We make rescue and line-work equipment and sell it through dealers, who train the users and do the repairs.
Fire brigades and power-line crews ask them for a folding industrial drone with eight rotors, to carry a load or a camera.

1. Volume is 200 a year. Works cost should stay below 6,500 euros, without packs and camera.
2. It lifts a 10 kg payload from a plate under the belly with four M5 holes on 20 x 50 mm. A load 160 mm tall and 250 mm wide must stand clear of the ground.
3. Ahead of the load it takes our camera gimbal: up to 2 kg, counted in the 10 kg. The gimbal's ring is 52 mm in diameter and 10 mm high, with three M3 threads on a 40 mm circle, and needs 12 V.
4. It flies on two of the packs that dealers already stock: 146 x 182 x 63 mm, 3.3 kg, 44.4 V and 12 Ah each.
5. It hovers for 16 minutes with the full payload.
6. Take-off mass is 30 kg at most. At that mass, one dead motor must not bring it down.
7. Packed, it fits a case of 900 x 900 x 480 mm inside.
8. One person sets it up and packs it away without tools.
9. It works in rain and dust, to IP56.
10. It survives a 3 g landing at 30 kg.
11. A dealer can change a damaged arm with hand tools, without soldering or gluing.
12. We are a machining and small-moulding firm. We have no composites room, neither for lay-up nor for cutting dust, and our fitters work at benches with hand tools.

The designer's answer:

### What the packs and a dead motor demand

Two packs hold 2 x 533 = 1,066 Wh, so 16 minutes allows 4.0 kW in hover.

At 30 kg the weight is 294 N. If one rotor stops, the opposite one must idle to keep the aircraft level, and six carry everything: 49 N each. I size each rotor for 50 N.

A 3 g landing at 30 kg puts 30 x 9.81 x 3 / 2 = 441 N on each skid.

### Eight discs that must fit a case

| Question | Chosen | Alternative | Why it loses |
|---|---|---|---|
| Rotor layout | Flat octagon, 533 mm propellers | Four coaxial pairs | The lower discs work in wake. At only 1.2 times the power, 16.4 minutes becomes 13.7 |
| Folding | Four fixed arms, each forking into two folding arms | Eight arms hinged 150 mm from the centre | Each is 610 mm long; hung down, it is taller than the case |
| Ground clearance | Telescopic legs | Fixed legs | For a 160 mm load the packed height is 496 mm |

A tip gap of 49 mm puts neighbouring motors 582 mm apart. That makes an octagon of 760 mm radius, or 1,520 mm across opposite motors. The forks stand 368 mm from the centre, and each arm measures 413 mm from pivot to motor. Folded, the pods set the outline at about 785 mm square.

### Rotor torque

Shaft power is T^1.5 / √(2ρA) / 0.7, with A = 0.223 m² and 0.7 as an assumed figure of merit.

| Case | Thrust | Speed | Torque needed | Motor gives |
|---|---|---|---|---|
| Hover, 25.7 kg | 31.5 N | 3,970 rpm | 0.82 N m | 0.9 N m rated |
| Full thrust | 50 N | 5,000 rpm | 1.30 N m | 1.3 N m peak |

The motor is a bought direct-drive kit with no reducer. Its shaft runs in two flanged 8 x 16 x 5 mm bearings, and thrust leaves through the lower bearing's flange. Full thrust has no torque margin, so it is for gusts and emergencies.

The blades fold on 6 mm pegs. A 26 g blade centred about 100 mm out pulls about 0.7 kN at 5,000 rpm. The eye's section is (16 − 6.2) x 6.5 = 64 mm², so the pull alone gives 11 MPa. Lift bends the eye as well: 25 N some 170 mm out, over 69 mm³, adds another 62 MPa. Notch and fatigue need a sum before the spin test.

### An arm that folds by hand and carries leads

Each arm ends in a ball-ended ferrule inside a slotted fork stub. A fluted sleeve on an M28 x 1.5 thread closes over the stub, stops its cheeks from spreading and wedges on its cone. Six turns free it. A red band on the stub starts 0.5 mm inside the sleeve's mouth, so it begins to show when the sleeve is a third of a turn short of home. It is painted in a groove 0.3 mm deep, where the sleeve doesn't rub it. The pivot is two short dog-point screws, one from above and one from below, so the 20 mm bore stays open for leads and cooling air.

- **Arm tube, 25 x 1 mm:** 50 N x 361 mm = 18 N m at the ferrule's shoulder, over 435 mm³, gives 41 MPa.
- **Fixed tube, 38 x 1.2 mm:** 100 N x 582 mm = 58 N m at the outer root clamp. Over 1,070 mm³ net of the pin hole, that gives 55 MPa. Notches at the pin holes come on top, and fatigue there is still to be calculated.

Carbon tube and plate of the same sizes would save about 1.2 kg per aircraft: some 0.95 litres of metal, at 1.25 g/cm³ less. The metal costs about a minute of hover, but that does not pay for a composites room, so all tubes and structural plates are 7075 aluminium.

### Cooling behind closed covers

A filter in the nose feeds the body. Fans under the magnet rings draw air through the arms and over the controllers in the pods. Each motor's column has twelve 5 mm holes; three hold phase leads and nine pass air. They open 12 mm above the motor base's floor, so water that enters the vents can drain before it reaches them.

### Packs, load and camera

Two boxes, 170 x 196 x 76 mm, hang under the body one above the other. The packs slide in from the tail behind thumb-screwed doors. The payload plate slides into a dovetail under the lower box, where a spring catch and a hand screw hold it. The upper box's roof and floor reach forward, and two struts tie them into a frame for the gimbal, which hangs on four rubber buffers.

### Legs that find their height

Two 16 x 1 mm inner tubes per side slide through rungs on the main legs. One 5 mm knob pin per side sets 0, 35, 70 or 85 mm.

- **Pin:** 426 N along the leg, over two sections of 19.6 mm², gives 11 MPa.
- **Inner tube, fully out:** the 15 degree lean puts 114 N across two tubes. At the pin hole just below the lower rung, 116 mm from the skid, that gives about 70 MPa.
- **Main leg, just below the cross rod's clamp:** half of that 114 N, 268 mm from the skid, makes 15 N m over 166 mm³, or 92 MPa.

### Materials and processes at 200 aircraft a year

| Pieces | Material | Process | What it asks of the shape |
|---|---|---|---|
| Arm, leg and skid tubes | 7075 | Sawn, drilled | Straight, round holes |
| Centre plates, tray, decks | 7075 | Laser-cut | Flat outlines |
| Forks | A356 | Investment-cast, machined | Stock on the stubs |
| Root clamps, leg mounts, rungs | 6061 | Milled | Open profiles, rounded hollow corners |
| Ferrules; sleeves | 7075; 6061 | Turned, milled | Round about one axis |
| Motor bases, bells | 6061 | Turned, milled | Seats cut in one chucking |
| Pods, fans, blades, tees | PA6-GF30 | Moulded | Draft, even walls |
| Body shells | PC-ABS | Moulded | Parted at the rim |
| Grille, filter housing, plug clips | PA12 | Printed | No tool |
| Box posts, payload rail and plate | 6063 | Extruded, sawn | Constant section |
| Box panels, doors | Phenolic laminate | Laser-cut | Flat |

Pods, fans and blades number 1,600 or more a year and carry their tools easily. The two shells, at 200 each, use theirs least well. Casting, laser-cutting, extruding and printing have to be bought in, so no laminate is cut in the works.

### Bought parts and wiring

Motor kits, bearings, avionics, plugs, buffers and fasteners are bought. Each pack's plug sits on a front leg; pulling both isolates the aircraft. The packs join on a distribution board without diodes, so they must be plugged in equally charged. After a mix-up, the packs' own protection boards limit what one feeds the other; whether the emptier pack can safely take that much is still to be checked. Eight outlets, each fused at 25 A, feed motors that draw 17.4 A at peak. Four 12 V converters serve the avionics and the gimbal.

### Building it and changing an arm

Rotors, pods and arms are built on the bench. The lower plate takes the lower clamps, the board, the fixed arms and the upper clamps, and then the lower shell. The folding arms are plugged in while the board is open; then come tray, upper plate and cover. Boxes and legs follow, and the cross-rod clamps are pinched last.

To change an arm, a dealer removes cover, upper plate and tray, unplugs the leads and undoes two pivot screws.

### Check against the brief

The model that follows still lacks three changes called for in this table, a stronger motor kit, a catch on each sleeve and a baffled, drained inlet. All hold up its release, and so does the test that sets the charge warning.

| Target | Verdict |
|---|---|
| 10 kg payload | Met in lift: 400 N of thrust against 264 N of weight at 26.9 kg. The plate has the four M5 holes; the plates and screws that carry it still need a strength sum |
| Load 160 x 250 mm | Met: 179 mm under the plate with legs out, 308 mm between the upper rungs |
| Gimbal and packs | Met in size: the ring is as asked, and each pack slides through 146.6 x 63.6 mm. The converter gives 1 A at 12 V; the gimbal's draw must be asked of the buyer |
| 16 minutes | Missed, on a cautious budget of 3.9 kW for 2.7 kW at the shafts: 1,066 Wh / 3.9 kW = 16.4 minutes holds at 25.7 kg, but aluminium's extra 1.2 kg makes it about 15.3. Both are to empty packs, with no landing reserve. The flight controller must be set to warn the pilot while enough charge is left to fly clear of lines and people and land. That reserve, still to be set by test, shortens the hover further: would the buyer take that, or a lighter load? |
| 30 kg take-off | Not shown: 25.7 kg rests on a 15.7 kg budget, or 26.9 kg with aluminium's extra 1.2 kg. The pieces' masses have to be added up, and the hover reworked from them |
| One dead motor | Missed: six rotors lift 300 N against 294 N, which leaves 1 N each for steering, and the two idle ones turn the same way, so at 30 kg it also spins. Torque is above rated, so it must land at once. It needs a stronger motor kit, sized for lift, steering and yaw on the rotors left, at a cost in mass and hover time |
| Case | Met: about 785 x 785 x 433 mm, over the foam arm holders |
| No tools | Met: sleeves, knobs, doors and payload lock turn by hand. Whether one person can hold up a side and set its leg has to be tried. A plain stub would give no warning of a loose sleeve, so each has a red band that shows until the sleeve is within a third of a turn of home. Over that last third a loose sleeve shows no red, so it must be turned until it is felt to wedge. Missed: only friction keeps a sleeve from backing off in flight. Each needs a catch; its place, and a grip that holds against the rotors' vibration yet yields to a hand, have to be worked out and tried on a shaker |
| IP56 | Not shown: the filtered inlet faces the jet, and the lower shell has no drain. It needs a baffle and a drain, then a jet test. The battery boxes have open windows, so the buyer must say how well the packs are sealed |
| 3 g landing | To be tested: with both skids down together, leg tubes and pins stay under 100 MPa before notches, but the rungs hold the main legs by friction, and the gimbal's frame relies on bending in thin plates. Those two, and a landing on one skid, have to be calculated first |
| Arm change | Met for a folding arm: plugs and screws only, though the cover, plate and tray take 26 screws, which want fresh thread-locker. A fixed arm comes as a bonded spare with its fork, and its root clamps must be opened too |
| 6,500 euros | Not costed: quotes and bench times must be added up. Aluminium tube and plate, printed small runs and shared extrusions serve it |

design.py (build123d, millimetres) builds the pieces and their assembly, and ends with product, the parts list, where each made piece names the folder of its shop programs. Its other words: bodies: what moves as one, the first standing still; joins: how the copies of a body hold; joints: a tree, each at 0 in the pose drawn; stops: copies that meet at the end of a range; cables: drawn only; order: each copy with the way it comes from, and how far; show: about six seconds of the product at work; beside: lies by the product; bends: pressed aside as the other moves; carries: the load of its use; yearly: how many are made in a year; spec: the ratings, loads, sizes and flows of such a product; drives: what moves each axis; tools: tool points with their payload; balances: it walks, flies, swims or balances. Part 1 of 4:

FILE: design.py
"""Folding industrial octocopter with telescopic legs, two battery boxes and a gimbal bracket. The nose points to -y."""
import functools
import math

from build123d import *


# ---- Layout
ARM_Z = 355  # the plane of all arm axes
FORK_R = 368  # centre to the crotch of a fork
SPLAY = 41  # each folding arm, off its diagonal
PIVOT = 30  # crotch to pivot
ARM_L = 413  # pivot to motor axis
CANT = 3  # each motor leans toward its fork's diagonal
FOLD, FOLD_OUTER = 99, 85  # the stop, and where the outer arm of a side is stowed
PROP_ANGLES = (110, 89, 91, 70, 110, 79, 101, 70)  # each propeller to its arm
HANDS = (-1, 1) * 4  # 1: the arm folds and its rotor turns anticlockwise

# ---- Fasteners: pitch, clearance hole, and across flats of the nut and key
PITCH = {2.2: 0.8, 2.5: 0.45, 3: 0.5, 4: 0.7, 5: 0.8, 6: 1}
CLEAR = {2.2: 2.5, 3: 3.4, 4: 4.5, 5: 5.5}
NUT_AF = {3: 5.5, 4: 7, 6: 10}
KEY_AF = {3: 2.5, 4: 3, 6: 4.5}
BUTTON_D = {3: 5.7, 4: 7.6, 6: 10.5}
TAPPING_PILOT = 1.8
INSERT_D, INSERT_L = 4, 5
LEAD_IN = 0.4
DRAFT, SEAT_DRAFT = 1, 0.6
GLUE = 0.1  # on the diameter of a bonded seat

FIXED_D, FIXED_WALL = 38, 1.2
ARM_D, ARM_WALL = 25, 1
LEG_D, LEG_WALL = 16, 1
SKID_D, SKID_WALL = 20, 1
ROD_D, ROD_WALL = 10, 2.5

# ---- Fork, x outward from the crotch
SOCKET_D, SOCKET_MOUTH, SOCKET_FLOOR = 43, -42, -4
SOCKET_BORE, SOCKET_THROAT, THROAT_END = FIXED_D + 0.3, 26, 8
FORK_TAPER, FORK_NOSE, FORK_NOSE_D = -6, 10, 33
FORK_PAD_W, FORK_PAD_Z, FORK_PAD_TIP = 18, 22.5, 16
FORK_WEB_T, FORK_WEB_X, FORK_WEB_R = 14, 27, 6
FORK_BOLT_X, FORK_SINK, FORK_SINK_D, FORK_BOSS_D, FORK_BOSS_Z = -24, 0.72, 10.4, 10, -24

# ---- Hinge, x outward from the pivot, y toward the fold
STUB_D, STUB_SHOULDER, STUB_MOUTH = 34, 8, 32
SEAT_D, SEAT_CONE_X, SEAT_TIP_D, SEAT_PLAY = 32, 28, 29, 0.1  # the sleeve closes over this seat and wedges on its cone
BAND_X, BAND_DEPTH = (9.5, 13.5), 0.3  # a groove in the seat, painted red, which the sleeve covers only within a third of a turn of home
THREAD_D, THREAD_PITCH, THREAD_X, RELIEF_D = 28, 1.5, 42, 25.8
STUB_BORE, STUB_FLOOR, STUB_WAY = ARM_D + 0.1, -14, 18
SLOT_H, SLOT_BACK = ARM_D + 0.5, -2.8  # the side slot ends in a half round about SLOT_BACK
SLOT_LIP = (8, 4.5)  # its lips are cut back to here, at the seat and at the mouth
PIN_D, PIN_BOSS_D, PIN_THREAD, PIN_DOG = 4.5, 12, 5, 2.5  # the pivot is two M6 dog-point screws, so that nothing crosses the leads' way
PIN_L = ARM_D + 0.4 + 2 * PIN_THREAD  # between their heads
FERRULE_BORE, BALL_END, FERRULE_PIN_X = 20, -6.5, 70
COLLAR_X = (34, 39)
ORING_BORE, ORING_CORD, GROOVE_X, GROOVE_D = 24, 2, (35.2, 37.9), 24.7
TUBE_START, SPIGOT_END = 52, 80
TUBE_PIN_D, TUBE_PIN_L = 3, 6  # a pin through the top wall clocks each end of the arm tube
WIRE_SLOT_H, WIRE_SLOT_X, WIRE_SLOT_R = STUB_WAY + 0.4, 16, 3
SLEEVE_X, SLEEVE_D, SLEEVE_L, SLEEVE_TRAVEL, SLEEVE_EDGE = 9, 38, 42, 33, 1.5
FLUTES, FLUTE_D, FLUTE_DEPTH, FLUTE_START = 10, 12, 0.8, 8
BELLOWS_WALL, BELLOWS_FOLDS, BELLOWS_PITCH, BELLOWS_DEPTH = 1, 8, 4.5, 1  # the boot inside the hinge
BELLOWS_CUFF, BELLOWS_END, BELLOWS_LIP_D = 6, 28, FERRULE_BORE + 0.3
STOP_D, STOP_L, STOP_SLIT = 29, 6, 1.4
STOP_EAR_Y, STOP_EAR_W, STOP_SCREW_Y = -21.5, 10, -18.3
STOP_X = SLEEVE_X + SLEEVE_L + SLEEVE_TRAVEL

# ---- Holder for the two folded arms of a side and their blades, y up from the arms' axes
HOLDER_T, HOLDER_SPAN, HOLDER_SEAT_D, HOLDER_THROAT = 45, 64, 23.5, 17
HOLDER_FOOT, HOLDER_BLOCK_X, HOLDER_TOP, HOLDER_CORNER = (40, -32), 58, (70, 78), 5
HOLDER_SLIT, HOLDER_WEB = 6, 14
HOLDER_YS = (330, 445, 560, 675)  # while the arms are open, the holders lie on the ground

# ---- Pod, z up the motor axis from the arm's axis, x outward
POD_D, POD_H, POD_WALL, POD_EDGE, POD_MOUTH = 70, 12.5, 2, 2.5, 65.7
NECK_D, NECK_END, NECK_CONE, NECK_ROOT_D = 28.6, -88, (-40.5, -37), 23.6
TUBE_END, NECK_SEAT_X, POD_WAY, POD_PIN_X, POD_DRAIN = -42, -68, 19, -48, 2
EAR_XS, EAR_Z, EAR_R, EAR_W, EAR_SEAT, EAR_BORE = (-64, -81), -17, 4.2, 12, 1.2, 6
NECK_SLIT, NECK_SLIT_X = 1.8, -55
LENS_W, LENS_H, LENS_Z, LENS_T, LENS_LEDGE = 47, 13, 3.5, 1.3, 2
BOSS_R, BOSS_ANGLES, BOSS_D, BOSS_BORE, BOSS_SEAT = 28.6, (65, 115, 245, 295), 10, 6.7, 5
LIMITER_D, LIMITER_SEAT_D, LIMITER_BORE, LIMITER_FLANGE_D, LIMITER_FLANGE_T = 4.8, 4.7, 3.3, 6.5, 0.8  # brass takes the motor screws' preload off the nylon
ESC_Z, ESC_T, ESC_D, ESC_NOTCH_D, ESC_SCREW_Y, ESC_POST_D, PHASE_HOLE = -6, 1.6, 62, 11.4, 26, 4.6, 2.15
ESC_INLETS, ESC_SIGNAL_AT = ((-22.5, 7.2), (-25, 2.8)), (-21, 13.2)  # solder holes of the minus and the plus lead, and the throttle socket
PHASE_PADS = {-75: (13, 17), 105: (15, -5.8), 45: (13, -17)}  # by the angle of their lead's air hole
PHASE_LOOPS = ((23, 0, 4), (5, 8, 3), (9, 0, 5.5))  # each lead crosses the pod, so that the motor lifts off far enough to solder it
LEAD_CLAMP_W, LEAD_CLAMP_T, LEAD_CLAMP_SLOT = 8, 4, (2.8, 4.6)  # it takes the leads' pull off the controller, and air passes on both sides
PHASE_SLEEVE = (2.5, 4.9, 15)  # round each phase lead in the motor's base
ESC_REST = [(x, y) for x in (-26, 26) for y in (-11, 11)]

# ---- Motor
RING_D, RING_TOP_D, RING_BORE, RING_KNEE, RING_TOP = 73, 71, 69, 20, 25.5
VENTS, VENT_W, VENT_R, VENT_TOP = 36, 2.5, 34.3, 19
BASE_SPIGOT_Z, BASE_SPIGOT_D, BASE_RECESS_D, BASE_FLOOR = 8, 65.4, 50, 14.5
COLUMN_D, STATOR_BORE, AIR_HOLES, AIR_HOLE_D, AIR_HOLE_R = 38, 22, 12, 5, 14.75  # air rises in the column, whose top stands 12 above the water that the vents let in
AIR_HOLE_ANGLES = range(180 // AIR_HOLES, 360, 360 // AIR_HOLES)  # under the stator's windows
STATOR_D, STATOR_Z, STACK, SLOTS, POLES = 60, 26.5, 10, 24, 28
STATOR_HUB_D, YOKE_D, SHOE_D, TOOTH_W, SLOT_GAP, SPOKES = 26, (34, 39), 57.2, 2.6, 1.6, 6
COIL_R, COIL_W, COIL_END, TAIL_D, TAIL_END = (20, 28.3), 4.8, 2.5, 2.4, -2
BELL_D, BACK_IRON_D, BACK_IRON_END, MAGNET_D, MAGNET_W = 68, 64.6, 2, 60.8, 5.6
BELL_TOP, BELL_EDGE, BELL_ROOF, BELL_BOSS_D, BELL_BOSS_TOP = 43, 1.5, 41.3, 26, 45
BELL_BOSS_BOTTOM, BELL_NOSE_D, SPIGOT_BORE = 38.4, 10.5, 62
FAN_BLADES, FAN_BLADE_R, FAN_BLADE_T, FAN_BOTTOM = 23, (20.5, 33.6), 1.1, BASE_FLOOR + 0.7  # about 70 Pa in hover
FAN_SHROUD, FAN_EYE, FAN_BORE = (22, 23.2), 52, 60.8  # its eye draws only from the slots between the coils
SHAFT_D, SHAFT_PRESS, SHAFT_HEAD_D, SHAFT_HEAD_H, SHAFT_TAP = 8, 0.02, 11, 2, 9
BEARING_D, BEARING_W, FLANGE_D, FLANGE_T, INNER_RING_D = 16, 5, 18, 1.1, 10.6  # F688ZZ
STATOR_TOP, STATOR_SEAT_D, BEARING_SEAT_D = STATOR_Z + STACK, STATOR_BORE - GLUE / 2, BEARING_D - 0.01  # M7 for the lower bearing
FLOAT_SEAT_D, FLOAT_SEAT_L = BEARING_D + 0.01, 6  # H7 for the upper one, which slides on its spring
WAVE_D, WAVE_T, WAVE_GAP, WAVE_NIP, WAVES = (16.3, 19.8), 0.2, 0.8, 0.3, 3
COLUMN_TOP = STATOR_TOP - WAVE_GAP
SHAFT_BOTTOM = POD_H - FLANGE_T  # the lower bearing's face
SHAFT_END = SHAFT_BOTTOM + 0.4  # short of that face, so that the washer clamps the inner rings
SPACER_D, SPACER_BORE, SPACER_L = 10, SHAFT_D + 0.1, STATOR_TOP + FLANGE_T - SHAFT_BOTTOM - 2 * BEARING_W
BACK_IRON_Z = (STATOR_Z - BACK_IRON_END, STATOR_TOP + BACK_IRON_END)

BLADE_PIVOT, EYE_D, EYE_T, PEG_D, WASHER_T = 17.5, 16, 6.5, 6, 0.5
HUB_T, HUB_BLOCK, HUB_SCREW_Y, HUB_COVER_T, HUB_RECESS = 4.5, (9, 26), 9.3, 2.5, 2.2
BLADE_NIP = 0.2  # the pegs end below the block, so that the pivot screws set the friction
BLADE_RANGE = (-108.5, 113)  # back and forward against the hub
BLADE_ROWS = [  # from the pivot: station, leading edge, trailing edge, thickness, twist
    (4, 6.6, -6.6, 6.1, 0), (11, 7.8, -8.2, 6.2, 1), (19, 9, -11.5, 6, 9), (28, 11, -18.5, 5.4, 15),
    (38, 13, -28, 4.7, 18), (48, 14, -30.5, 4.2, 19), (64, 14, -28, 3.8, 18), (90, 13.5, -24, 3.2, 15),
    (125, 12.5, -19.5, 2.8, 11.5), (165, 11, -15.5, 2.3, 9), (205, 9.5, -12.5, 1.9, 7.5), (235, 8, -11, 1.6, 6.5), (249, 5, -10, 1.4, 6)]
BLADE_CAMBER, BLADE_EDGE = 0.055, 0.8  # about 50 N at 5,000 rpm
HUB_TOP = BELL_BOSS_TOP + HUB_T + EYE_T + 2 * WASHER_T
BLADE_Z = HUB_TOP - WASHER_T - EYE_T / 2

# ---- Centre frame
CLAMP_RS, CLAMP_W, CLAMP_T, CLAMP_H, CLAMP_GAP, CLAMP_SCREW_Y, ROOT_PIN_D = (84, 120), 56, 10, 21.5, 0.3, 23.5, 4
FIXED_START, DECK_SCREW_Y, HEAD_WAY_D = 78, 15.5, 8
PLATE_T, PLATE_PLAN = 2, ((73, 109), (110, 72))
PLATE_Z = ARM_Z - CLAMP_H  # top of the lower plate
BOARD_HALF, BOARD_CORNER, BOARD_END, BOARD_T, BOARD_POST, BOARD_SINK_D = 50, 28, 72, 2, 4, 6.72
BOARD_HOLES = [(42, 0), (0, 42), (-42, 0), (0, -42)]
BUFFER_D, BUFFER_H, BUFFER_STUD, BUFFER_NUT = 10, 12, 8, 4
OUTLET_R, OUTLET_SIDE, PLUG_REACH, HEADER_AT, HEADER_H = 56, 7.5, 14, (12, 44), 4  # plugs on the board
TRAY_WAYS = [(HEADER_AT[0], side * HEADER_AT[1]) for side in (1, -1)]
TERMINAL_AT, TERMINAL, TERMINAL_THREAD, TERMINAL_PITCH, TERMINAL_HOLE = (28, 9), (12, 12, 6), 5.5, 4.435, 1.85  # REDCUBE M4, on nine pins
LUG_D, LUG_T, LUG_BARREL, LUG_BARREL_D = 8, 1, (7, 17), 6.4
TRAY_T, TRAY_W, TRAY_REACH, TRAY_WAY, TRAY_POST = 2.5, 58, 106, 12, 14
CONTROLLER, IMU, RADIO, GNSS = (42, 64, 19.5), (26.5, 34, 20), (48, 68, 19), (50, 14)
UNIT_R, IMU_Y, SOCKET_DEPTH = 82, 14.5, 2  # radio and inertial units at the sides; the compasses at the ends, away from the pack leads
BOARD_Z = PLATE_Z + BOARD_POST
BOARD_TOP = BOARD_Z + BOARD_T
TRAY_Z = BOARD_TOP + TRAY_POST

# ---- Body shells
BODY_PLAN, BODY_CORNER, SHELL_WALL = ((66, 130), (120, 76)), 9, 2
LEAN = {"end": 18, "side": 6, "corner": 2}
CROWN_R, CROWN_Y, CROWN_Z, COVER_EDGE = 900, 18, 394.5, 3.5
CHANNEL_W, CHANNEL_Y, CHANNEL_Z, CHANNEL_SLOPE = 104, -5, 388, 35
CHIN_Z, CHIN_Y, SHELL_EDGE = 304, (-118, -85), 5
SEAM, GASKET_W, GASKET_T = 1, 3.5, 1.5
GATE_Y, GATE_LAND = 20, (14, 1.5)
COVER_SCREWS = [(114.5, 0), (-114.5, 0), *[(x, y) for x in (-58, 58) for y in (-119, 119)]]
COVER_BOSS_D, COVER_WELL_D, COVER_STOP_D, COVER_SEAT, BOSS_REACH = 9, 6, 7, 4, 55
GRILLE_W, GRILLE_H, GRILLE_Z, GRILLE_T, GRILLE_SCREW_X = 100, 30, 334, 3, 46.5
SLATS, SLAT_GAP = 8, (8.5, 11)
FILTER_W, FILTER_H, FILTER_T = 85, 25, {"mesh": 0.5, "foam": 5, "felt": 3}
INLET, INLET_FLANGE, INLET_FLANGE_T = (GRILLE_W + 3, GRILLE_H + 3, 4), (GRILLE_W + 5, GRILLE_H + 7, 5), 1.5
BOOT_D, BOOT_BORE, BOOT_FLANGE_D, BOOT_L, BOOT_FLANGE_T = 42, 0.95 * FIXED_D, 46, 6, 2  # stretched over the tube
BOOT_GROOVE = GASKET_W + 0.1  # between its flange and its inner lip
MAIN_LEAD, MOTOR_LEAD, SIGNAL_LEAD, THIN_LEAD = 5.2, 3.2, 2.4, 1.8
GROMMET_X, GROMMET_HOLE, GROMMET_BORES, GROMMET_LIP = 92, 20, (-3.6, 3.6), 2
CHIN_HOLE, CHIN_BORES = 10, (-2.6, 0, 2.6)
FLOOR_GAP, FLOOR_HOLE, FLOOR_SEAL_D = 1, 9.6, 16  # a foam ring is squeezed round each hole in the floor
ANTENNA_AT, ANTENNA_D, ANTENNA_L, ANTENNA_LEAN, ANTENNA_KNUCKLE, ANTENNA_HOLE = (32, 343), 13, 112, 35, 9, 6.4
FLOOR_Z = PLATE_Z - PLATE_T - FLOOR_GAP - SHELL_WALL  # underside of the lower shell
CHIN_SLOPE = math.degrees(math.atan2(FLOOR_Z - CHIN_Z, CHIN_Y[1] - CHIN_Y[0]))
CORNER_R = sum(BODY_PLAN[0]) / math.sqrt(2)  # centre to the faces that the arms leave by

# ---- Landing gear, z up the leg from the skid's axis, x outward
SKID_X, SKID_Z, LEG_LEAN, LEG_Y, INNER_Y, LEG_TRAVEL = 191, 20, 15, 54, 28, 85
LEG_TOP, LEG_BOLT, SOCKET_END = 315, 304, 294
RUNG_Z, RUNG_T, RUNG_W, RUNG_WAIST, RUNG_EAR, RUNG_SCREW_Y, RUNG_END, RUNG_SLIT = (36, 77), 9, 22, 14, 12, 66.5, 71, 2
SLIDER_Z = RUNG_Z[1] + RUNG_T + LEG_TRAVEL
INNER_BOTTOM, SLIDE_PLAY, PINCH_PLAY = 12, 0.1, 0.05
LEG_STEPS = (0, 35, 70, LEG_TRAVEL)  # the settings that the knob's pin finds
KNOB_D, KNOB_H, KNOB_COLLAR_D, KNOB_COLLAR_H = 16, 9, 9, 6
KNOB_PIN_D, KNOB_PIN_L, KNOB_HOLE, KNOB_L, KNOB_THREAD, KNOB_TRAVEL = 5, 20, 5.1, 26, 4.8, 24  # it pins an inner leg, and screws into a boss behind it
LEG_BOSS_X = KNOB_L - RUNG_W / 2
TEE_D, TEE_L, TEE_TOP_D, TEE_FOOT_D, TEE_RIB_T = 26, 30, 21, 24.5, 2
SKID_L, GRIP_D, CONE_Y, CONE_D, GRIP_Y, SKID_RING_T, CAP_END = 456, 40, (68, 108, 128), (26, 30, 36), (132, 214), 4, 236
CAP_D, CAP_EDGE, CAP_VENT, SKID_SHELL = 39, 5, 4, 2
MOUNT_T, MOUNT_PAD_D, MOUNT_LOBE_R, MOUNT_BLOCK_W, MOUNT_BLOCK_X, MOUNT_R = 4, 9, 6, 20, (98, 128), 4.5
ROD_Z, ROD_YS, ROD_OFFSET, ROD_CLAMP_T, ROD_CLAMP_D, ROD_L = 206, (-69, 39), 15, 20, 22, 301
ROD_TAP, ROD_WASHER, ROD_SPOT_D = 14, (6.4, 12, 1.6), 12.5
ROD_BLOCK_X, ROD_BLOCK, ROD_BLOCK_SCREW = 62, (10, 26), 9
CLIP_Z, CLIP_T, PLUG_X, PLUG, PLUG_Z = 258, 9, -22, (21, 10.5, 34), 238

# ---- Battery boxes, gimbal bracket and payload mount
BOX_W, BOX_Y, BOX_H, BOX_GAP, BOX_PLATE_T = 170, (-103, 93), 76, 19, 2.5
POST, POST_R, PANEL_T, PANEL_INSET, GROOVE_DEPTH, GROOVE_PLAY, POST_TAP = 10, 4, 1.5, 1.2, 2, 0.3, 9
PANEL_PLAY, BOX_WINDOW = 0.6, (66, 140, 12)
DOOR_T, DOOR_NOTCH, DOOR_NOTCH_X, DOOR_HOLE_SHIFT = 2, (14, 15), 60, 0.5
PACK, PAD_T, PAD = (146, 182, 63), 8, (12, 120)  # the door squeezes the pack between two pads
RUNNER, RUNNER_X, SIDE_PAD, RAMP = (10, 180, 3.7), 53, (12, 120, 9), 60  # the pack slides in freely on these
HANGER_L, HANGER_STUD = 40, 10
STRUT_X, STRUT_T, STRUT_YS, STRUT_FOOT, STRUT_TAP = 62, 6, (-209, -267), (14, 8), 8
PRONG_W, PRONG_ROOT_W, TONGUE_W, TONGUE_END, TONGUE_RIM = 12, 21, 136, -277, 14
GIMBAL_Y, GIMBAL_BUFFERS, GIMBAL_PLATE, GIMBAL_PLATE_T = -238, (68, 52), (82, 66), 2
GIMBAL_RING_D, GIMBAL_RING_H, GIMBAL_RING_SCREWS, GIMBAL_WAY = 52, 10, 20, 24
RAIL, RAIL_ROOF, RAIL_SCREWS, RAIL_TAP, DOVETAIL, DOVETAIL_PLAY = (66, 88, 20), 4, (52, 50), 8, (42, 6, 60), 0.3
PAYLOAD_L, PAYLOAD_T, PAYLOAD_HOLES, PAYLOAD_NOSE, PAYLOAD_RAMP = 70, 19, (20, 50), (5, 10), 5  # both ends alike, with lead-ins
LOCK_Z, LOCK_HOLE, LOCK_DEPTH, LOCK_TURNS = -13.5, 4.2, 5, 3  # one hole in each flank, for the lock screw's cone or the catch's pin
LOCK_D, LOCK_TIP_D, LOCK_THREAD, LOCK_L, LOCK_HEAD = 6, 3, 22, 56, (16, 12)  # its head reaches out to the side of the box
END_STOP_D, END_STOP_L = 4, 60
CATCH_D, CATCH_PITCH, CATCH_THREAD, CATCH_PIN, CATCH_TRAVEL, CATCH_HEX, CATCH_KNOB = 8, 1, 15, 4, 4, (10, 5), (18, 17)  # index plunger M8 x 1
BOX_MID = sum(BOX_Y) / 2
BOX_L = BOX_Y[1] - BOX_Y[0]
BOX_ZS = (ROD_Z + BOX_GAP / 2, ROD_Z - BOX_GAP / 2 - BOX_H)  # undersides of the upper and the lower box
POST_L = BOX_H - 2 * BOX_PLATE_T

UP = (Align.CENTER, Align.CENTER, Align.MIN)
DOWN = (Align.CENTER, Align.CENTER, Align.MAX)
CUT = Mode.SUBTRACT


def tan(degrees):
    return math.tan(math.radians(degrees))


def polar(r, degrees):
    return r * math.cos(math.radians(degrees)), r * math.sin(math.radians(degrees))


def outline(points, plane=Plane.XZ):
    """A closed polygon on a plane; on XZ, the half section (radius, z) of a piece that is round about z."""
    with BuildSketch(plane) as sketch:
        Polygon(*points, align=None)
    return sketch.sketch


def along_x(points):
    """The half section (radius, x) of a piece that is round about x."""
    return outline([(x, r) for r, x in points], Plane.XY)


def bore(d, start, end):
    """A cylinder between two points."""
    way = Vector(end) - Vector(start)
    return Solid.make_cylinder(d / 2, way.length, Plane(start, z_dir=way))


def tapped(d, mouth, way, depth):
    """A blind tapped hole: the thread at its major diameter, and the tap drill three pitches beyond it."""
    mouth, way = Vector(mouth), Vector(way)
    return bore(d, mouth, mouth + way * depth) + bore(d - PITCH[d], mouth, mouth + way * (depth + 3 * PITCH[d]))


def eased(d, start, end):
    """A bore between two points, with a lead-in at each end."""
    r, length = d / 2, (Vector(end) - Vector(start)).length
    section = outline([(0, 0), (r + LEAD_IN, 0), (r, LEAD_IN), (r, length - LEAD_IN), (r + LEAD_IN, length), (0, length)])
    return Plane(start, z_dir=Vector(end) - Vector(start)) * Solid.revolve(section.face(), 360, Axis.Z)


def grid(x, y, centre=(0, 0)):
    return [(centre[0] + i * x / 2, centre[1] + j * y / 2) for i in (-1, 1) for j in (-1, 1)]


def octagon(plan, inset=0.0):
    (end_x, end_y), (side_x, side_y) = plan
    slip = inset * tan(22.5)
    quarter = [(side_x - inset, side_y - slip), (end_x - slip, end_y - inset)]
    half = quarter + [(-x, y) for x, y in quarter[::-1]]
    return half + [(-x, -y) for x, y in half]


def flat(sketch, thickness):
    with BuildPart() as plate:
        extrude(sketch, amount=thickness)
    return plate.part


def make_tube(d, wall, length, holes=()):
    """A tube along x, with upright cross holes (x, diameter)."""
    with BuildPart() as tube:
        with BuildSketch(Plane.YZ):
            Circle(d / 2)
            Circle(d / 2 - wall, mode=CUT)
        extrude(amount=length)
        for x, hole in holes:
            with Locations((x, 0, 0)):
                Cylinder(hole / 2, 2 * d, mode=CUT)
    return tube.part


# ======== Arms

FIXED_L = FORK_R + SOCKET_FLOOR - FIXED_START
FIXED_HOLES = [(CLAMP_RS[1] - FIXED_START, ROOT_PIN_D), (FORK_R + FORK_BOLT_X - FIXED_START, CLEAR[4])]
ARM_TUBE_L = ARM_L + TUBE_END - TUBE_START
ARM_TUBE_PINS = (FERRULE_PIN_X - TUBE_START, ARM_L + POD_PIN_X - TUBE_START)


def make_fixed_tube():
    return make_tube(FIXED_D, FIXED_WALL, FIXED_L, FIXED_HOLES)


def make_arm_tube():
    with BuildPart() as tube:
        add(make_tube(ARM_D, ARM_WALL, ARM_TUBE_L))
        with Locations(*[(x, 0, 0) for x in ARM_TUBE_PINS]):
            Cylinder(TUBE_PIN_D / 2, ARM_D, align=UP, mode=CUT)
    return tube.part


def stub_place(hand):
    return Rot(0, 0, hand * SPLAY) * Pos(PIVOT, 0, 0)


def stub_profile(stock=0.0):
    """The outside of a stub; with stock, as it is cast."""
    r = STUB_D / 2
    if stock:
        return [(0, -PIVOT), (r, -PIVOT), (r, SEAT_CONE_X), (SEAT_TIP_D / 2 + stock / 2, STUB_MOUTH + stock), (0, STUB_MOUTH + stock)]
    seat, (start, end) = SEAT_D / 2, BAND_X
    return [(0, -PIVOT), (r, -PIVOT), (r, STUB_SHOULDER), (seat, STUB_SHOULDER), (seat, start), (seat - BAND_DEPTH, start), (seat - BAND_DEPTH, end), (seat, end),
            (seat, SEAT_CONE_X), (SEAT_TIP_D / 2, STUB_MOUTH), (0, STUB_MOUTH)]


def stub_core(hand, d, end):
    """The room in a stub: the ferrule's seat, the way for air and wires behind it, and the slot that the arm swings out by."""
    with BuildPart() as core:
        with BuildSketch(Plane.XZ):
            with Locations((SLOT_BACK + end / 2, 0)):
                SlotCenterToCenter(end, SLOT_H)
            with Locations((end / 2, 0)):
                Rectangle(end, SLOT_H)
        extrude(amount=-hand * (STUB_D / 2 + 3))
        lips = [(STUB_SHOULDER, STUB_D / 2 + 3), (STUB_SHOULDER, SLOT_LIP[0]), (SEAT_CONE_X - 1, SLOT_LIP[0]), (STUB_MOUTH, SLOT_LIP[1]), (end, SLOT_LIP[1]), (end, STUB_D / 2 + 3)]
        extrude(outline([(x, hand * y) for x, y in lips[::hand]], Plane.XY), amount=STUB_D / 2 + 1, both=True)
        add([bore(d, (STUB_FLOOR, 0, 0), (end, 0, 0)), bore(STUB_WAY, (-PIVOT + 6, 0, 0), (end, 0, 0))])
    return stub_place(hand) * core.part


def socket_core(start):
    return bore(SOCKET_BORE, (start, 0, 0), (SOCKET_FLOOR, 0, 0)) + bore(SOCKET_THROAT, (start, 0, 0), (THROAT_END, 0, 0))


def fork_body(stock=0.0):
    r = SOCKET_D / 2
    with BuildPart() as body:
        revolve(along_x([(0, SOCKET_MOUTH), (r - 1, SOCKET_MOUTH), (r, SOCKET_MOUTH + 2), (r, FORK_TAPER), (FORK_NOSE_D / 2, FORK_NOSE),
                         (r / 3, FORK_PAD_TIP + 2), (0, FORK_PAD_TIP + 2)]), Axis.X)
        for hand in (-1, 1):
            add(stub_place(hand) * Solid.revolve(along_x(stub_profile(stock)).face(), 360, Axis.X))
            add(stub_place(hand) * bore(PIN_BOSS_D, (0, 0, -PIN_L / 2), (0, 0, PIN_L / 2)))
        w = FORK_PAD_W / 2
        extrude(outline([(SOCKET_MOUTH + 2, -w), (FORK_PAD_TIP - w, -w), (FORK_PAD_TIP, 0), (FORK_PAD_TIP - w, w), (SOCKET_MOUTH + 2, w)], Plane.XY), amount=FORK_PAD_Z)
        add(bore(FORK_BOSS_D, (FORK_BOLT_X, 0, FORK_BOSS_Z), (FORK_BOLT_X, 0, 0)))
        with BuildSketch():  # the web in the crotch
            Polygon((0, 0), (FORK_WEB_X + 4, -FORK_WEB_R - 2), (FORK_WEB_X + 4, FORK_WEB_R + 2), align=None)
            with Locations((FORK_WEB_X + FORK_WEB_R + 2, 0)):
                Circle(FORK_WEB_R + 2, mode=CUT)
        extrude(amount=FORK_WEB_T / 2, both=True)
    return body.part


def make_fork():
    with BuildPart() as fork:
        add(fork_body())
        add(socket_core(SOCKET_MOUTH), mode=CUT)
        for hand in (-1, 1):
            add(stub_core(hand, STUB_BORE, STUB_MOUTH + 2), mode=CUT)
            add(stub_place(hand) * bore(6, (0, 0, -PIN_L), (0, 0, PIN_L)), mode=CUT)
        add(bore(4, (FORK_BOLT_X, 0, FORK_BOSS_Z), (FORK_BOLT_X, 0, 0)), mode=CUT)
        with Locations((FORK_BOLT_X, 0, FORK_PAD_Z)):
            CounterSinkHole(CLEAR[4] / 2, FORK_SINK_D / 2, FORK_PAD_Z, 90)
    return fork.part


def bellows_profile(inset=0.0):
    """The outside of the hinge boot (radius, x), or with an inset its inside: cuff, folds and lip."""
    r = (STUB_WAY - GLUE) / 2 - inset
    folds = [(r - BELLOWS_DEPTH * (k % 2), STUB_FLOOR + k * BELLOWS_PITCH / 2) for k in range(2 * BELLOWS_FOLDS + 1)]
    lip = BELLOWS_LIP_D / 2 - inset
    return [(r, STUB_FLOOR - BELLOWS_CUFF), *folds, (lip, BELLOWS_END - 3), (lip, BELLOWS_END - 2), (r, BELLOWS_END)]


def make_hinge_boot():
    """Bonded into the fork, with its lip sliding in the ferrule: it carries the air and the leads through the hinge, and bends with it."""
    with BuildPart() as boot:
        revolve(along_x(bellows_profile() + bellows_profile(BELLOWS_WALL)[::-1]), Axis.X)
    return boot.part


BALL_END_R = math.sqrt(ARM_D**2 / 4 - BALL_END**2)
FERRULE_SPIGOT_D = ARM_D - 2 * ARM_WALL - 2 * GLUE
FERRULE_PIN_WAYS = [Vector(0, *polar(1, side * (90 + CANT))) for side in (1, -1)]  # these holes set the motor's cant, one for each hand of arm


def make_ferrule():
    r, collar, spigot = ARM_D / 2, THREAD_D / 2, FERRULE_SPIGOT_D / 2
    with BuildPart() as ferrule:
        with BuildSketch():
            with BuildLine():
                RadiusArc((BALL_END, BALL_END_R), (0, r), r)
                Polyline((0, r), (COLLAR_X[0], r), (COLLAR_X[0], collar),
                         (GROOVE_X[0], collar), (GROOVE_X[0], GROOVE_D / 2), (GROOVE_X[1], GROOVE_D / 2), (GROOVE_X[1], collar),
                         (COLLAR_X[1], collar), (COLLAR_X[1], RELIEF_D / 2), (THREAD_X, RELIEF_D / 2), (THREAD_X, collar),
                         (TUBE_START - 1, collar), (TUBE_START, collar - 1), (TUBE_START, spigot), (SPIGOT_END - LEAD_IN, spigot), (SPIGOT_END, spigot - LEAD_IN),
                         (SPIGOT_END, FERRULE_BORE / 2), (BALL_END + LEAD_IN, FERRULE_BORE / 2), (BALL_END, FERRULE_BORE / 2 + LEAD_IN), (BALL_END, BALL_END_R))
            make_face()
        revolve(axis=Axis.X)
        Cylinder(PIN_D / 2, 2 * ARM_D, mode=CUT)
        pin = Vector(FERRULE_PIN_X, 0, 0)
        add([bore(TUBE_PIN_D, pin, pin + way * ARM_D) for way in FERRULE_PIN_WAYS], mode=CUT)
        with BuildSketch(Plane.XZ):  # the boot leaves by this slot when the arm is folded
            with Locations((WIRE_SLOT_X - ARM_D, 0)):
                RectangleRounded(2 * ARM_D, WIRE_SLOT_H, WIRE_SLOT_R)
        extrude(amount=-ARM_D, mode=CUT)
    return ferrule.part


def sleeve_bore(thread_d=THREAD_D):
    """The inside of the lock sleeve (radius, z) from its mouth: guide, cone, the O-ring's land, and the thread."""
    guide, land, step = (SEAT_D + SEAT_PLAY) / 2, (THREAD_D + SEAT_PLAY) / 2, THREAD_X - SLEEVE_X
    on_cone = lambda r: (r, SEAT_CONE_X - SLEEVE_X + (SEAT_D - 2 * r) / (SEAT_D - SEAT_TIP_D) * (STUB_MOUTH - SEAT_CONE_X))
    return [(guide + LEAD_IN, 0), (guide, LEAD_IN), on_cone(guide), on_cone(land), (land, step), (thread_d / 2, step), (thread_d / 2, SLEEVE_L)]


FLUTE_R = SLEEVE_D / 2 + FLUTE_D / 2 - FLUTE_DEPTH


def make_lock_sleeve():
    r, e = SLEEVE_D / 2, SLEEVE_EDGE
    with BuildPart() as sleeve:
        revolve(outline([*sleeve_bore(), (r - 2 * e, SLEEVE_L), (r, SLEEVE_L - 2 * e), (r, e), (r - e, 0)]), Axis.Z)
        with Locations((0, 0, FLUTE_START)), PolarLocations(FLUTE_R, FLUTES):
            Cylinder(FLUTE_D / 2, SLEEVE_L, align=UP, mode=CUT)
    return sleeve.part


def stop_ring_holes(reach):
    """The pinch screw's clearance hole and its pilot, along x."""
    at = lambda x: (x, STOP_SCREW_Y, 0)
    return bore(CLEAR[2.2], at(0), at(reach)) + bore(TAPPING_PILOT, at(-STOP_EAR_W / 2), at(0))


def make_stop_ring():
    with BuildPart() as ring:
        with BuildSketch():
            Circle(STOP_D / 2)
            Rectangle(STOP_EAR_W, -STOP_EAR_Y, align=(Align.CENTER, Align.MAX))
            Circle(ARM_D / 2, mode=CUT)
            with Locations((1, 0)):
                Rectangle(STOP_SLIT, STOP_D, align=(Align.CENTER, Align.MAX), mode=CUT)
        extrude(amount=STOP_L / 2, both=True)
        add(stop_ring_holes(STOP_EAR_W), mode=CUT)
    return ring.part


def make_arm_holder():
    """A foam block that is pushed between two folded arms: each tube snaps into a seat, and each pair of blades lies in a slit."""
    (foot, bottom), (bar, top), seat, lip = HOLDER_FOOT, HOLDER_TOP, HOLDER_SPAN / 2, HOLDER_THROAT / 2
    under, over, flare = BLADE_Z - HOLDER_SLIT / 2, BLADE_Z + HOLDER_SLIT / 2, 5
    half = [(foot, bottom), (HOLDER_BLOCK_X, -lip - flare), (seat + ARM_D / 2, -lip), (seat, -lip), (seat, lip), (seat + ARM_D / 2, lip), (HOLDER_BLOCK_X, lip + flare),
            (HOLDER_BLOCK_X, under), (HOLDER_WEB / 2, under), (HOLDER_WEB / 2, over), (HOLDER_BLOCK_X, over), (bar, over + flare), (bar, top)]
    with BuildPart() as holder:
        with BuildSketch() as section:
            Polygon(*half, *[(-x, y) for x, y in half[::-1]], align=None)
            fillet(section.vertices().filter_by(lambda v: abs(v.X) > seat + 1), HOLDER_CORNER)
            fillet(section.vertices().filter_by(lambda v: abs(v.X) < HOLDER_WEB), HOLDER_SLIT / 2 - 0.5)
            with Locations((seat, 0), (-seat, 0)):
                Circle(HOLDER_SEAT_D / 2, mode=CUT)
        extrude(amount=HOLDER_T / 2)
        draft(holder.faces().filter_by(lambda f: abs(f.normal_at().Z) < 0.01), Plane.XY, DRAFT)
        mirror(about=Plane.XY)
    return holder.part


# ======== Pod and motor

def pod_room(top=POD_H):
    """The hollow of the pod, before bosses and posts."""
    r, floor = POD_MOUTH / 2, POD_WALL - POD_H
    with BuildPart() as room:
        revolve(outline([(0, floor), (r - (POD_H - floor) * tan(DRAFT), floor), (r + (top - POD_H) * tan(DRAFT), top), (0, top)]), Axis.Z)
        fillet(room.edges().sort_by(Axis.Z)[0], 1)
    return room.part


def neck_core(start=NECK_END):
    """The tube's seat, drafted toward its mouth, and the way into the pod."""
    r = ARM_D / 2
    return Solid.revolve(along_x([(0, start), (r + (NECK_SEAT_X - start) * tan(SEAT_DRAFT), start), (r, NECK_SEAT_X), (r, TUBE_END), (POD_WAY / 2, TUBE_END),
                                  (POD_WAY / 2 - 0.3, -POD_D / 4), (0, -POD_D / 4)]).face(), 360, Axis.X)


def lens_outline(inset=0.0):
    with BuildSketch(Plane.YZ) as sketch:
        with Locations((0, LENS_Z)):
            RectangleRounded(LENS_W - 2 * inset, LENS_H - 2 * inset, 5.5 - inset)
    return sketch.sketch


def window_core():
    """The lamp's window with the rebate for its lens."""
    with BuildPart() as core:
        extrude(lens_outline(), amount=POD_D)
        Cylinder(POD_D / 2 - LENS_T, POD_D, mode=CUT)
        extrude(lens_outline(LENS_LEDGE), amount=POD_D)
    return core.part - pod_room()


def ear_cores(x, reach=EAR_W):
    """A pinch screw's seat with its hole, and the pocket of its nut."""
    seat = EAR_W / 2 - EAR_SEAT
    with BuildPart() as pocket:
        with BuildSketch(Plane.XZ.offset(seat)):
            with Locations((x, EAR_Z)):
                RegularPolygon(NUT_AF[3] / 2 + 0.1, 6, major_radius=False)
        extrude(amount=reach - seat)
    return bore(EAR_BORE, (x, seat, EAR_Z), (x, reach, EAR_Z)) + bore(CLEAR[3], (x, -seat, EAR_Z), (x, seat, EAR_Z)), pocket.part


def boss_bore(angle):
    at, rise = Pos(*polar(BOSS_R, angle), -POD_H), POD_H + BOSS_SEAT
    return at * (Solid.make_cone(BOSS_BORE / 2 + rise * tan(SEAT_DRAFT), BOSS_BORE / 2, rise) + bore(LIMITER_SEAT_D, (0, 0, 0), (0, 0, POD_H + BASE_SPIGOT_Z)))


def make_pod():
    r, edge = POD_D / 2, POD_H * tan(DRAFT)
    with BuildPart() as pod:
        revolve(outline([(0, -POD_H), (r - edge, -POD_H), (r, 0), (r - edge, POD_H), (0, POD_H)]), Axis.Z)
        fillet(pod.edges().sort_by(Axis.Z)[0], POD_EDGE)
        revolve(along_x([(0, NECK_END), (NECK_D / 2 - LEAD_IN, NECK_END), (NECK_D / 2, NECK_END + 1), (NECK_D / 2, NECK_CONE[0]),
                         (NECK_ROOT_D / 2, NECK_CONE[1]), (NECK_ROOT_D / 2, -r / 2), (0, -r / 2)]), Axis.X)
        for x in EAR_XS:
            with BuildSketch(Plane.XZ):
                with Locations((x, EAR_Z)):
                    Circle(EAR_R)
                Polygon((x - EAR_R, EAR_Z), (x + EAR_R, EAR_Z), (x + EAR_R + 0.5, EAR_Z / 2), (x - EAR_R - 0.5, EAR_Z / 2), align=None)
            ear = extrude(amount=EAR_W, both=True, mode=Mode.PRIVATE)
            w = lambda z: EAR_W / 2 + (z - EAR_Z) * tan(DRAFT)
            add(ear & extrude(outline([(-w(-POD_D / 2), -POD_D / 2), (w(-POD_D / 2), -POD_D / 2), (w(0), 0), (-w(0), 0)], Plane.YZ), amount=NECK_END, mode=Mode.PRIVATE))
        add(neck_core(), mode=CUT)
        add(pod_room(), mode=CUT)
        slit = lambda z: NECK_SLIT / 2 - (z + ARM_D / 2) * tan(DRAFT)
        extrude(outline([(-slit(-r), -r), (slit(-r), -r), (slit(0), 0), (-slit(0), 0)], Plane.YZ.offset(NECK_END)), amount=NECK_SLIT_X - NECK_END, mode=CUT)
        for x in EAR_XS:
            add(ear_cores(x), mode=CUT)
        add([bore(TUBE_PIN_D, (POD_PIN_X, 0, 0), (POD_PIN_X, 0, r)), bore(POD_DRAIN, (0, 0, -r), (0, 0, 0))], mode=CUT)
        floor, rise = POD_WALL - POD_H, BASE_SPIGOT_Z + POD_H - POD_WALL
        with Locations(*[(*polar(BOSS_R, a), floor) for a in BOSS_ANGLES]):
            Cone(BOSS_D / 2 + rise * tan(DRAFT), BOSS_D / 2, rise, align=UP)
        add([boss_bore(a) for a in BOSS_ANGLES], mode=CUT)
        with Locations((0, ESC_SCREW_Y, floor), (0, -ESC_SCREW_Y, floor)):
            Cone(ESC_POST_D / 2 + 0.1, ESC_POST_D / 2, ESC_Z - floor, align=UP)
        with Locations((0, ESC_SCREW_Y, ESC_Z), (0, -ESC_SCREW_Y, ESC_Z)):
            Cylinder(TAPPING_PILOT / 2, ESC_Z - floor + 0.8, align=DOWN, mode=CUT)
        with Locations(*[(x, y, floor) for x, y in ESC_REST]):
            Cone(1.1, 1, ESC_Z - floor, align=UP)
        add(window_core(), mode=CUT)
    return pod.part


def make_lens():
    with BuildPart() as lens:
        extrude(lens_outline(GLUE), amount=POD_D)
        Cylinder(POD_D / 2, POD_D, mode=Mode.INTERSECT)
        Cylinder(POD_D / 2 - LENS_T, POD_D, mode=CUT)
    return lens.part


def lead_clamp_outline():
    """A fork that is pushed over the three leads and bonded across the end of the arm tube."""
    with BuildSketch() as clamp:
        Circle((ARM_D - GLUE) / 2 - ARM_WALL)
        Rectangle(LEAD_CLAMP_W, ARM_D, mode=Mode.INTERSECT)
        with Locations((0, LEAD_CLAMP_SLOT[1] - ARM_D / 2)):
            SlotOverall(ARM_D, LEAD_CLAMP_SLOT[0], rotation=90, mode=CUT)
    return clamp.sketch


def make_lead_clamp():
    return flat(lead_clamp_outline(), LEAD_CLAMP_T)


def controller_outline():
    with BuildSketch() as board:
        Circle(ESC_D / 2)
        with Locations(*[polar(BOSS_R, a) for a in BOSS_ANGLES]):
            Circle(ESC_NOTCH_D / 2, mode=CUT)
        with Locations((0, ESC_SCREW_Y), (0, -ESC_SCREW_Y)):
            Circle(CLEAR[2.2] / 2, mode=CUT)
        with Locations(*PHASE_PADS.values(), *ESC_INLETS):
            Circle(PHASE_HOLE / 2, mode=CUT)
    return board.sketch


def make_motor_controller():
    return flat(controller_outline(), ESC_T)


def bearing_bore():
    """The bore of the motor base (radius, z) from the top: lead-in, the sliding seat, and the step to the tight one."""
    step = COLUMN_TOP - FLOAT_SEAT_L
    return [(FLOAT_SEAT_D / 2 + LEAD_IN, COLUMN_TOP), (FLOAT_SEAT_D / 2, COLUMN_TOP - LEAD_IN), (FLOAT_SEAT_D / 2, step), (BEARING_SEAT_D / 2, step - 1)]


def make_motor_base():
    with BuildPart() as base:
        r, spigot, seat = RING_D / 2, BASE_SPIGOT_D / 2, STATOR_SEAT_D / 2
        revolve(outline([(BEARING_SEAT_D / 2, POD_H), (BASE_RECESS_D / 2, POD_H), (BASE_RECESS_D / 2, BASE_SPIGOT_Z), (spigot - LEAD_IN, BASE_SPIGOT_Z), (spigot, BASE_SPIGOT_Z + LEAD_IN),
                         (spigot, POD_H), (r, POD_H), (r, RING_KNEE), (RING_TOP_D / 2, RING_TOP), (RING_BORE / 2, RING_TOP), (RING_BORE / 2, BASE_FLOOR),
                         (COLUMN_D / 2, BASE_FLOOR), (COLUMN_D / 2, STATOR_Z), (seat, STATOR_Z), (seat, COLUMN_TOP - LEAD_IN), (seat - LEAD_IN, COLUMN_TOP),
                         *bearing_bore()]), Axis.Z)
        with BuildSketch(Plane.XY.offset(POD_H)):
            with PolarLocations(VENT_R + 3, VENTS):
                SlotCenterToCenter(6, VENT_W)
        extrude(amount=VENT_TOP - POD_H, mode=CUT)
        with Locations(*[(*polar(AIR_HOLE_R, a), POD_H) for a in AIR_HOLE_ANGLES]):
            Cylinder(AIR_HOLE_D / 2, STATOR_Z - POD_H, align=UP, mode=CUT)
        with Locations(*[(*polar(BOSS_R, a), BASE_SPIGOT_Z) for a in BOSS_ANGLES]):
            Cylinder(3 / 2, BASE_FLOOR - BASE_SPIGOT_Z, align=UP, mode=CUT)
    return base.part


def make_stator():
    with BuildPart() as stator:
        with BuildSketch():
            Circle(STATOR_D / 2)
            Circle(SHOE_D / 2, mode=CUT)
            with PolarLocations(STATOR_D / 2, SLOTS, start_angle=180 / SLOTS):
                Rectangle(4, SLOT_GAP, mode=CUT)
            Circle(YOKE_D[1] / 2)
            with PolarLocations((YOKE_D[1] + SHOE_D) / 4, SLOTS):
                Rectangle((SHOE_D - YOKE_D[1]) / 2 + 1, TOOTH_W)
            Circle(YOKE_D[0] / 2, mode=CUT)
            Circle(STATOR_HUB_D / 2)
            with PolarLocations((STATOR_HUB_D + YOKE_D[0]) / 4, SPOKES, start_angle=180 / SPOKES):
                Rectangle((YOKE_D[0] - STATOR_HUB_D) / 2 + 1, TOOTH_W)
            Circle(STATOR_BORE / 2, mode=CUT)
        extrude(amount=STACK)
    return stator.part

def make_winding():
    with BuildPart() as coil:
        with BuildSketch(Plane.YZ.offset(COIL_R[0])):
            with Locations((0, STACK / 2)):
                SlotOverall(STACK + 2 * COIL_END, COIL_W, rotation=90)
                Rectangle(TOOTH_W, STACK, mode=CUT)
        extrude(amount=COIL_R[1] - COIL_R[0])
    with BuildPart() as winding:
        with PolarLocations(0, SLOTS):
            add(coil.part)
        with BuildSketch(Plane.XY.offset(-COIL_END - 0.5)):  # the jumpers between the coils
            Circle(COIL_R[0] + 2)
            Circle(COIL_R[0] - 0.5, mode=CUT)
        extrude(amount=1.5)
        for angle in PHASE_PADS:  # three tails cross the yoke and go down the stator's windows
            knee = Vector(*polar(AIR_HOLE_R, angle), STACK + COIL_END / 2)
            add([bore(TAIL_D, (*polar(AIR_HOLE_R - TAIL_D / 2, angle), knee.Z), (*polar(COIL_R[0] + 1, angle), knee.Z)), bore(TAIL_D - 0.2, knee, (knee.X, knee.Y, TAIL_END))])
    return winding.part


def make_magnet_ring():
    with BuildPart() as ring:
        with BuildSketch(Plane.XY.offset(-BACK_IRON_END)):
            Circle(BELL_D / 2)
            Circle(BACK_IRON_D / 2, mode=CUT)
        extrude(amount=STACK + 2 * BACK_IRON_END)
        with BuildSketch():
            with PolarLocations(MAGNET_D / 2, POLES):
                Rectangle((BACK_IRON_D - MAGNET_D) / 2 + 0.2, MAGNET_W, align=(Align.MIN, Align.CENTER))
        extrude(amount=STACK)
    return ring.part


RING_SPIGOT_D = BACK_IRON_D - GLUE
RING_SPIGOT_L = BACK_IRON_END - 0.2


def make_bell():
    r, spigot, rim, nose = BELL_D / 2, RING_SPIGOT_D / 2, BACK_IRON_Z[1], STATOR_TOP + FLANGE_T
    with BuildPart() as bell:
        revolve(outline([(SHAFT_D / 2, nose), (BELL_NOSE_D / 2, nose), (BELL_NOSE_D / 2, BELL_BOSS_BOTTOM), (BELL_BOSS_D / 2, BELL_BOSS_BOTTOM), (BELL_BOSS_D / 2, BELL_ROOF),
                         (SPIGOT_BORE / 2, BELL_ROOF), (SPIGOT_BORE / 2, rim - RING_SPIGOT_L), (spigot, rim - RING_SPIGOT_L), (spigot, rim), (r - LEAD_IN, rim), (r, rim + LEAD_IN),
                         (r, BELL_TOP - BELL_EDGE), (r - BELL_EDGE, BELL_TOP), (BELL_BOSS_D / 2, BELL_TOP), (BELL_BOSS_D / 2, BELL_BOSS_TOP), (SHAFT_D / 2, BELL_BOSS_TOP)]), Axis.Z)
        with Locations((0, HUB_SCREW_Y, BELL_BOSS_TOP), (0, -HUB_SCREW_Y, BELL_BOSS_TOP)):
            Cylinder(3 / 2, BELL_BOSS_TOP - BELL_BOSS_BOTTOM, align=DOWN, mode=CUT)
    return bell.part


def make_fan():
    (under, over), outer, rim = FAN_SHROUD, BELL_D / 2 - 0.2, BACK_IRON_Z[0]
    with BuildPart() as fan:
        revolve(outline([(FAN_EYE / 2, under), (outer, under), (outer, rim), (RING_SPIGOT_D / 2, rim), (RING_SPIGOT_D / 2, rim + RING_SPIGOT_L),
                         (FAN_BORE / 2 + 0.4, rim + RING_SPIGOT_L), (FAN_BORE / 2, over), (FAN_EYE / 2, over)]), Axis.Z)
        with BuildSketch(Plane.XY.offset(sum(FAN_SHROUD) / 2)):  # radial blades serve both directions
            with PolarLocations(sum(FAN_BLADE_R) / 2, FAN_BLADES):
                Rectangle(FAN_BLADE_R[1] - FAN_BLADE_R[0], FAN_BLADE_T)
        extrude(amount=FAN_BOTTOM - sum(FAN_SHROUD) / 2, taper=DRAFT)
    return fan.part


def shaft_profile():
    """The outside of the motor shaft from its tapped end: journal, press seat, head."""
    journal, seat, step = SHAFT_D / 2 - 0.005, (SHAFT_D + SHAFT_PRESS) / 2, STATOR_TOP + FLANGE_T
    top = BELL_BOSS_TOP + SHAFT_HEAD_H
    return [(journal - 0.3, SHAFT_END), (journal, SHAFT_END + 0.3), (journal, step - 0.3), (seat, step), (seat, BELL_BOSS_TOP),
            (SHAFT_HEAD_D / 2, BELL_BOSS_TOP), (SHAFT_HEAD_D / 2, top)]


def make_motor_shaft():
    with BuildPart() as shaft:
        revolve(outline([(0, SHAFT_END), *shaft_profile(), (0, BELL_BOSS_TOP + SHAFT_HEAD_H)]), Axis.Z)
        add(tapped(4, (0, 0, SHAFT_END), (0, 0, 1), SHAFT_TAP), mode=CUT)
    return shaft.part


def make_bearing_outer():
    gap = INNER_RING_D / 2 + 0.1
    with BuildPart() as ring:
        revolve(outline([(gap, 0.3), (FLANGE_D / 2 - 2, 0.3), (FLANGE_D / 2 - 2, 0), (FLANGE_D / 2, 0), (FLANGE_D / 2, FLANGE_T), (BEARING_D / 2, FLANGE_T),
                         (BEARING_D / 2, BEARING_W - 0.2), (BEARING_D / 2 - 0.2, BEARING_W), (FLANGE_D / 2 - 2, BEARING_W), (FLANGE_D / 2 - 2, BEARING_W - 0.3), (gap, BEARING_W - 0.3)]), Axis.Z)
    return ring.part


def make_washer(inside, outside, thickness):
    with BuildPart() as washer:
        Cylinder(outside / 2, thickness, align=UP)
        Hole(inside / 2)
    return washer.part


def make_wave_washer():
    """Its crests stand above the gap that it is pressed into."""
    rise, steps = WAVE_GAP + WAVE_NIP - WAVE_T, 8 * WAVES
    corners = [(WAVE_D[0] / 2, 0), (WAVE_D[1] / 2, 0), (WAVE_D[1] / 2, WAVE_T), (WAVE_D[0] / 2, WAVE_T)]
    sections = [Wire.make_polygon([(*polar(r, 360 * k / steps), z + rise * math.sin(math.pi * WAVES * k / steps) ** 2) for r, z in corners]) for k in range(steps + 1)]
    with BuildPart() as washer:
        add([Solid.make_loft(half, ruled=True) for half in (sections[:steps // 2 + 1], sections[steps // 2:])])
    return washer.part


def make_limiter():
    with BuildPart() as limiter:
        Cylinder(LIMITER_D / 2, BASE_SPIGOT_Z - BOSS_SEAT, align=UP)
        Cylinder(LIMITER_FLANGE_D / 2, LIMITER_FLANGE_T, align=DOWN)
        Hole(LIMITER_BORE / 2)
    return limiter.part


def make_bearing_spacer():
    return make_washer(SPACER_BORE, SPACER_D, SPACER_L)


# ======== Propeller

HUB_PEGS = [(BLADE_PIVOT, 0), (-BLADE_PIVOT, 0)]
HUB_SCREWS = [(0, HUB_SCREW_Y), (0, -HUB_SCREW_Y)]
HUB_H, HUB_RECESS_D = HUB_TOP - BELL_BOSS_TOP, SHAFT_HEAD_D + 0.1


def hub_outline():
    with BuildSketch() as sketch:
        SlotCenterToCenter(2 * BLADE_PIVOT, EYE_D)
        Circle(BELL_BOSS_D / 2)
        fillet(sketch.vertices().filter_by(lambda v: abs(v.X) < BELL_BOSS_D / 2), 4)
    return sketch.sketch


def hub_block():
    with BuildSketch() as sketch:
        SlotOverall(HUB_BLOCK[1] - 0.4, HUB_BLOCK[0], rotation=90)
    return sketch.sketch


def make_hub():
    with BuildPart() as hub:
        extrude(hub_outline(), amount=HUB_T)
        extrude(hub_block(), amount=HUB_H)
        with Locations(*HUB_PEGS):
            Cylinder(PEG_D / 2, HUB_H - BLADE_NIP, align=UP)
            Hole(3 / 2)
        with Locations(*HUB_SCREWS):
            Hole(CLEAR[3] / 2)
        Cylinder(HUB_RECESS_D / 2, HUB_RECESS, align=UP, mode=CUT)
    return hub.part


def hub_cover_outline():
    with BuildSketch() as sketch:
        add(hub_outline())
        with Locations(*HUB_PEGS, *HUB_SCREWS):
            Circle(CLEAR[3] / 2, mode=CUT)
        Circle(HUB_BLOCK[0] / 3, mode=CUT)
    return sketch.sketch


def make_hub_cover():
    return flat(hub_cover_outline(), HUB_COVER_T)


def blade_section(row, hand):
    """Points round an aerofoil from the trailing edge's top to its underside, and the camber line from nose to tail."""
    x, nose, tail, thick, twist = row
    chord = (nose - tail) / math.cos(math.radians(twist))
    camber = BLADE_CAMBER * chord * min(twist / 6, 1)

    def point(f, side):
        half = BLADE_EDGE / 2 * f**0.5 + (thick / 2 - BLADE_EDGE * 0.3) * 2.6 * f**0.5 * (1 - f)
        along, up = (nose / (nose - tail) - f) * chord, camber * (4 * f * (1 - f) - 0.4) + side * half
        return Vector(x, hand * (polar(along, twist)[0] - polar(up, twist)[1]), polar(along, twist)[1] + polar(up, twist)[0])

    shares = (0.025, 0.1, 0.25, 0.45, 0.7, 1)
    return [point(f, 1) for f in shares[::-1]] + [point(0, 0)] + [point(f, -1) for f in shares], [point(f, 0) for f in (0, *shares)]


def make_blade(hand):
    sections = [blade_section(row, hand)[0] for row in BLADE_ROWS]
    wires = [Wire([Edge.make_spline(p, parameters=list(range(len(p))), scale=False), Edge.make_line(p[-1], p[0])]) for p in sections]
    with BuildPart() as blade:
        add(Solid.make_loft(wires))
        Cylinder(EYE_D / 2, EYE_T)
        Hole(PEG_D / 2 + 0.1)
    return blade.part


def make_left_blade():
    return make_blade(1)


def make_right_blade():
    return make_blade(-1)


# ======== Centre frame

def on_diagonals(r, offset):
    """The points at a distance along the four diagonals, on both sides of each."""
    return [tuple(Vector(r, side * offset).rotate(Axis.Z, 45 + 90 * k))[:2] for k in range(4) for side in (-1, 1)]


INNER_SCREWS, OUTER_SCREWS = (on_diagonals(r, CLAMP_SCREW_Y) for r in CLAMP_RS)
HANGERS = [(x, y) for x, y in INNER_SCREWS if abs(y) > abs(x)]
MOUNT_SCREWS = [(x, y) for x, y in INNER_SCREWS + OUTER_SCREWS if abs(x) > abs(y)]
DECK_SCREWS = [at for r in CLAMP_RS for at in on_diagonals(r, DECK_SCREW_Y)]
PLATE_SCREWS = [(x, y) for x, y in OUTER_SCREWS if abs(y) > abs(x)]
ROOT_PINS = [polar(CLAMP_RS[1], 45 + 90 * k) for k in range(4)]
FLOOR_HOLES = HANGERS + MOUNT_SCREWS + [(x, y) for x, y in PLATE_SCREWS if y > 0]
GROMMETS = [(GROMMET_X, 0), (-GROMMET_X, 0)]


def clamp_outline():
    with BuildSketch() as sketch:
        with Locations((0, CLAMP_GAP)):
            Rectangle(CLAMP_W, CLAMP_H - CLAMP_GAP, align=(Align.CENTER, Align.MIN))
        Circle(FIXED_D / 2, mode=CUT)
    return sketch.sketch


def make_root_clamp(*holes):
    """Half of a tube clamp, about the tube's axis z, with its back toward y. Holes: (distance from the middle, diameter)."""
    with BuildPart() as clamp:
        extrude(clamp_outline(), amount=CLAMP_T / 2, both=True)
        for x, d in [(0, ROOT_PIN_D), *[(side * x, d) for x, d in holes for side in (1, -1)]]:
            add(bore(d, (x, 0, 0), (x, CLAMP_H, 0)), mode=CUT)
    return clamp.part


def make_upper_clamp():
    return make_root_clamp((CLAMP_SCREW_Y, CLEAR[4]), (DECK_SCREW_Y, 3))


def make_lower_clamp():
    return make_root_clamp((CLAMP_SCREW_Y, 4))
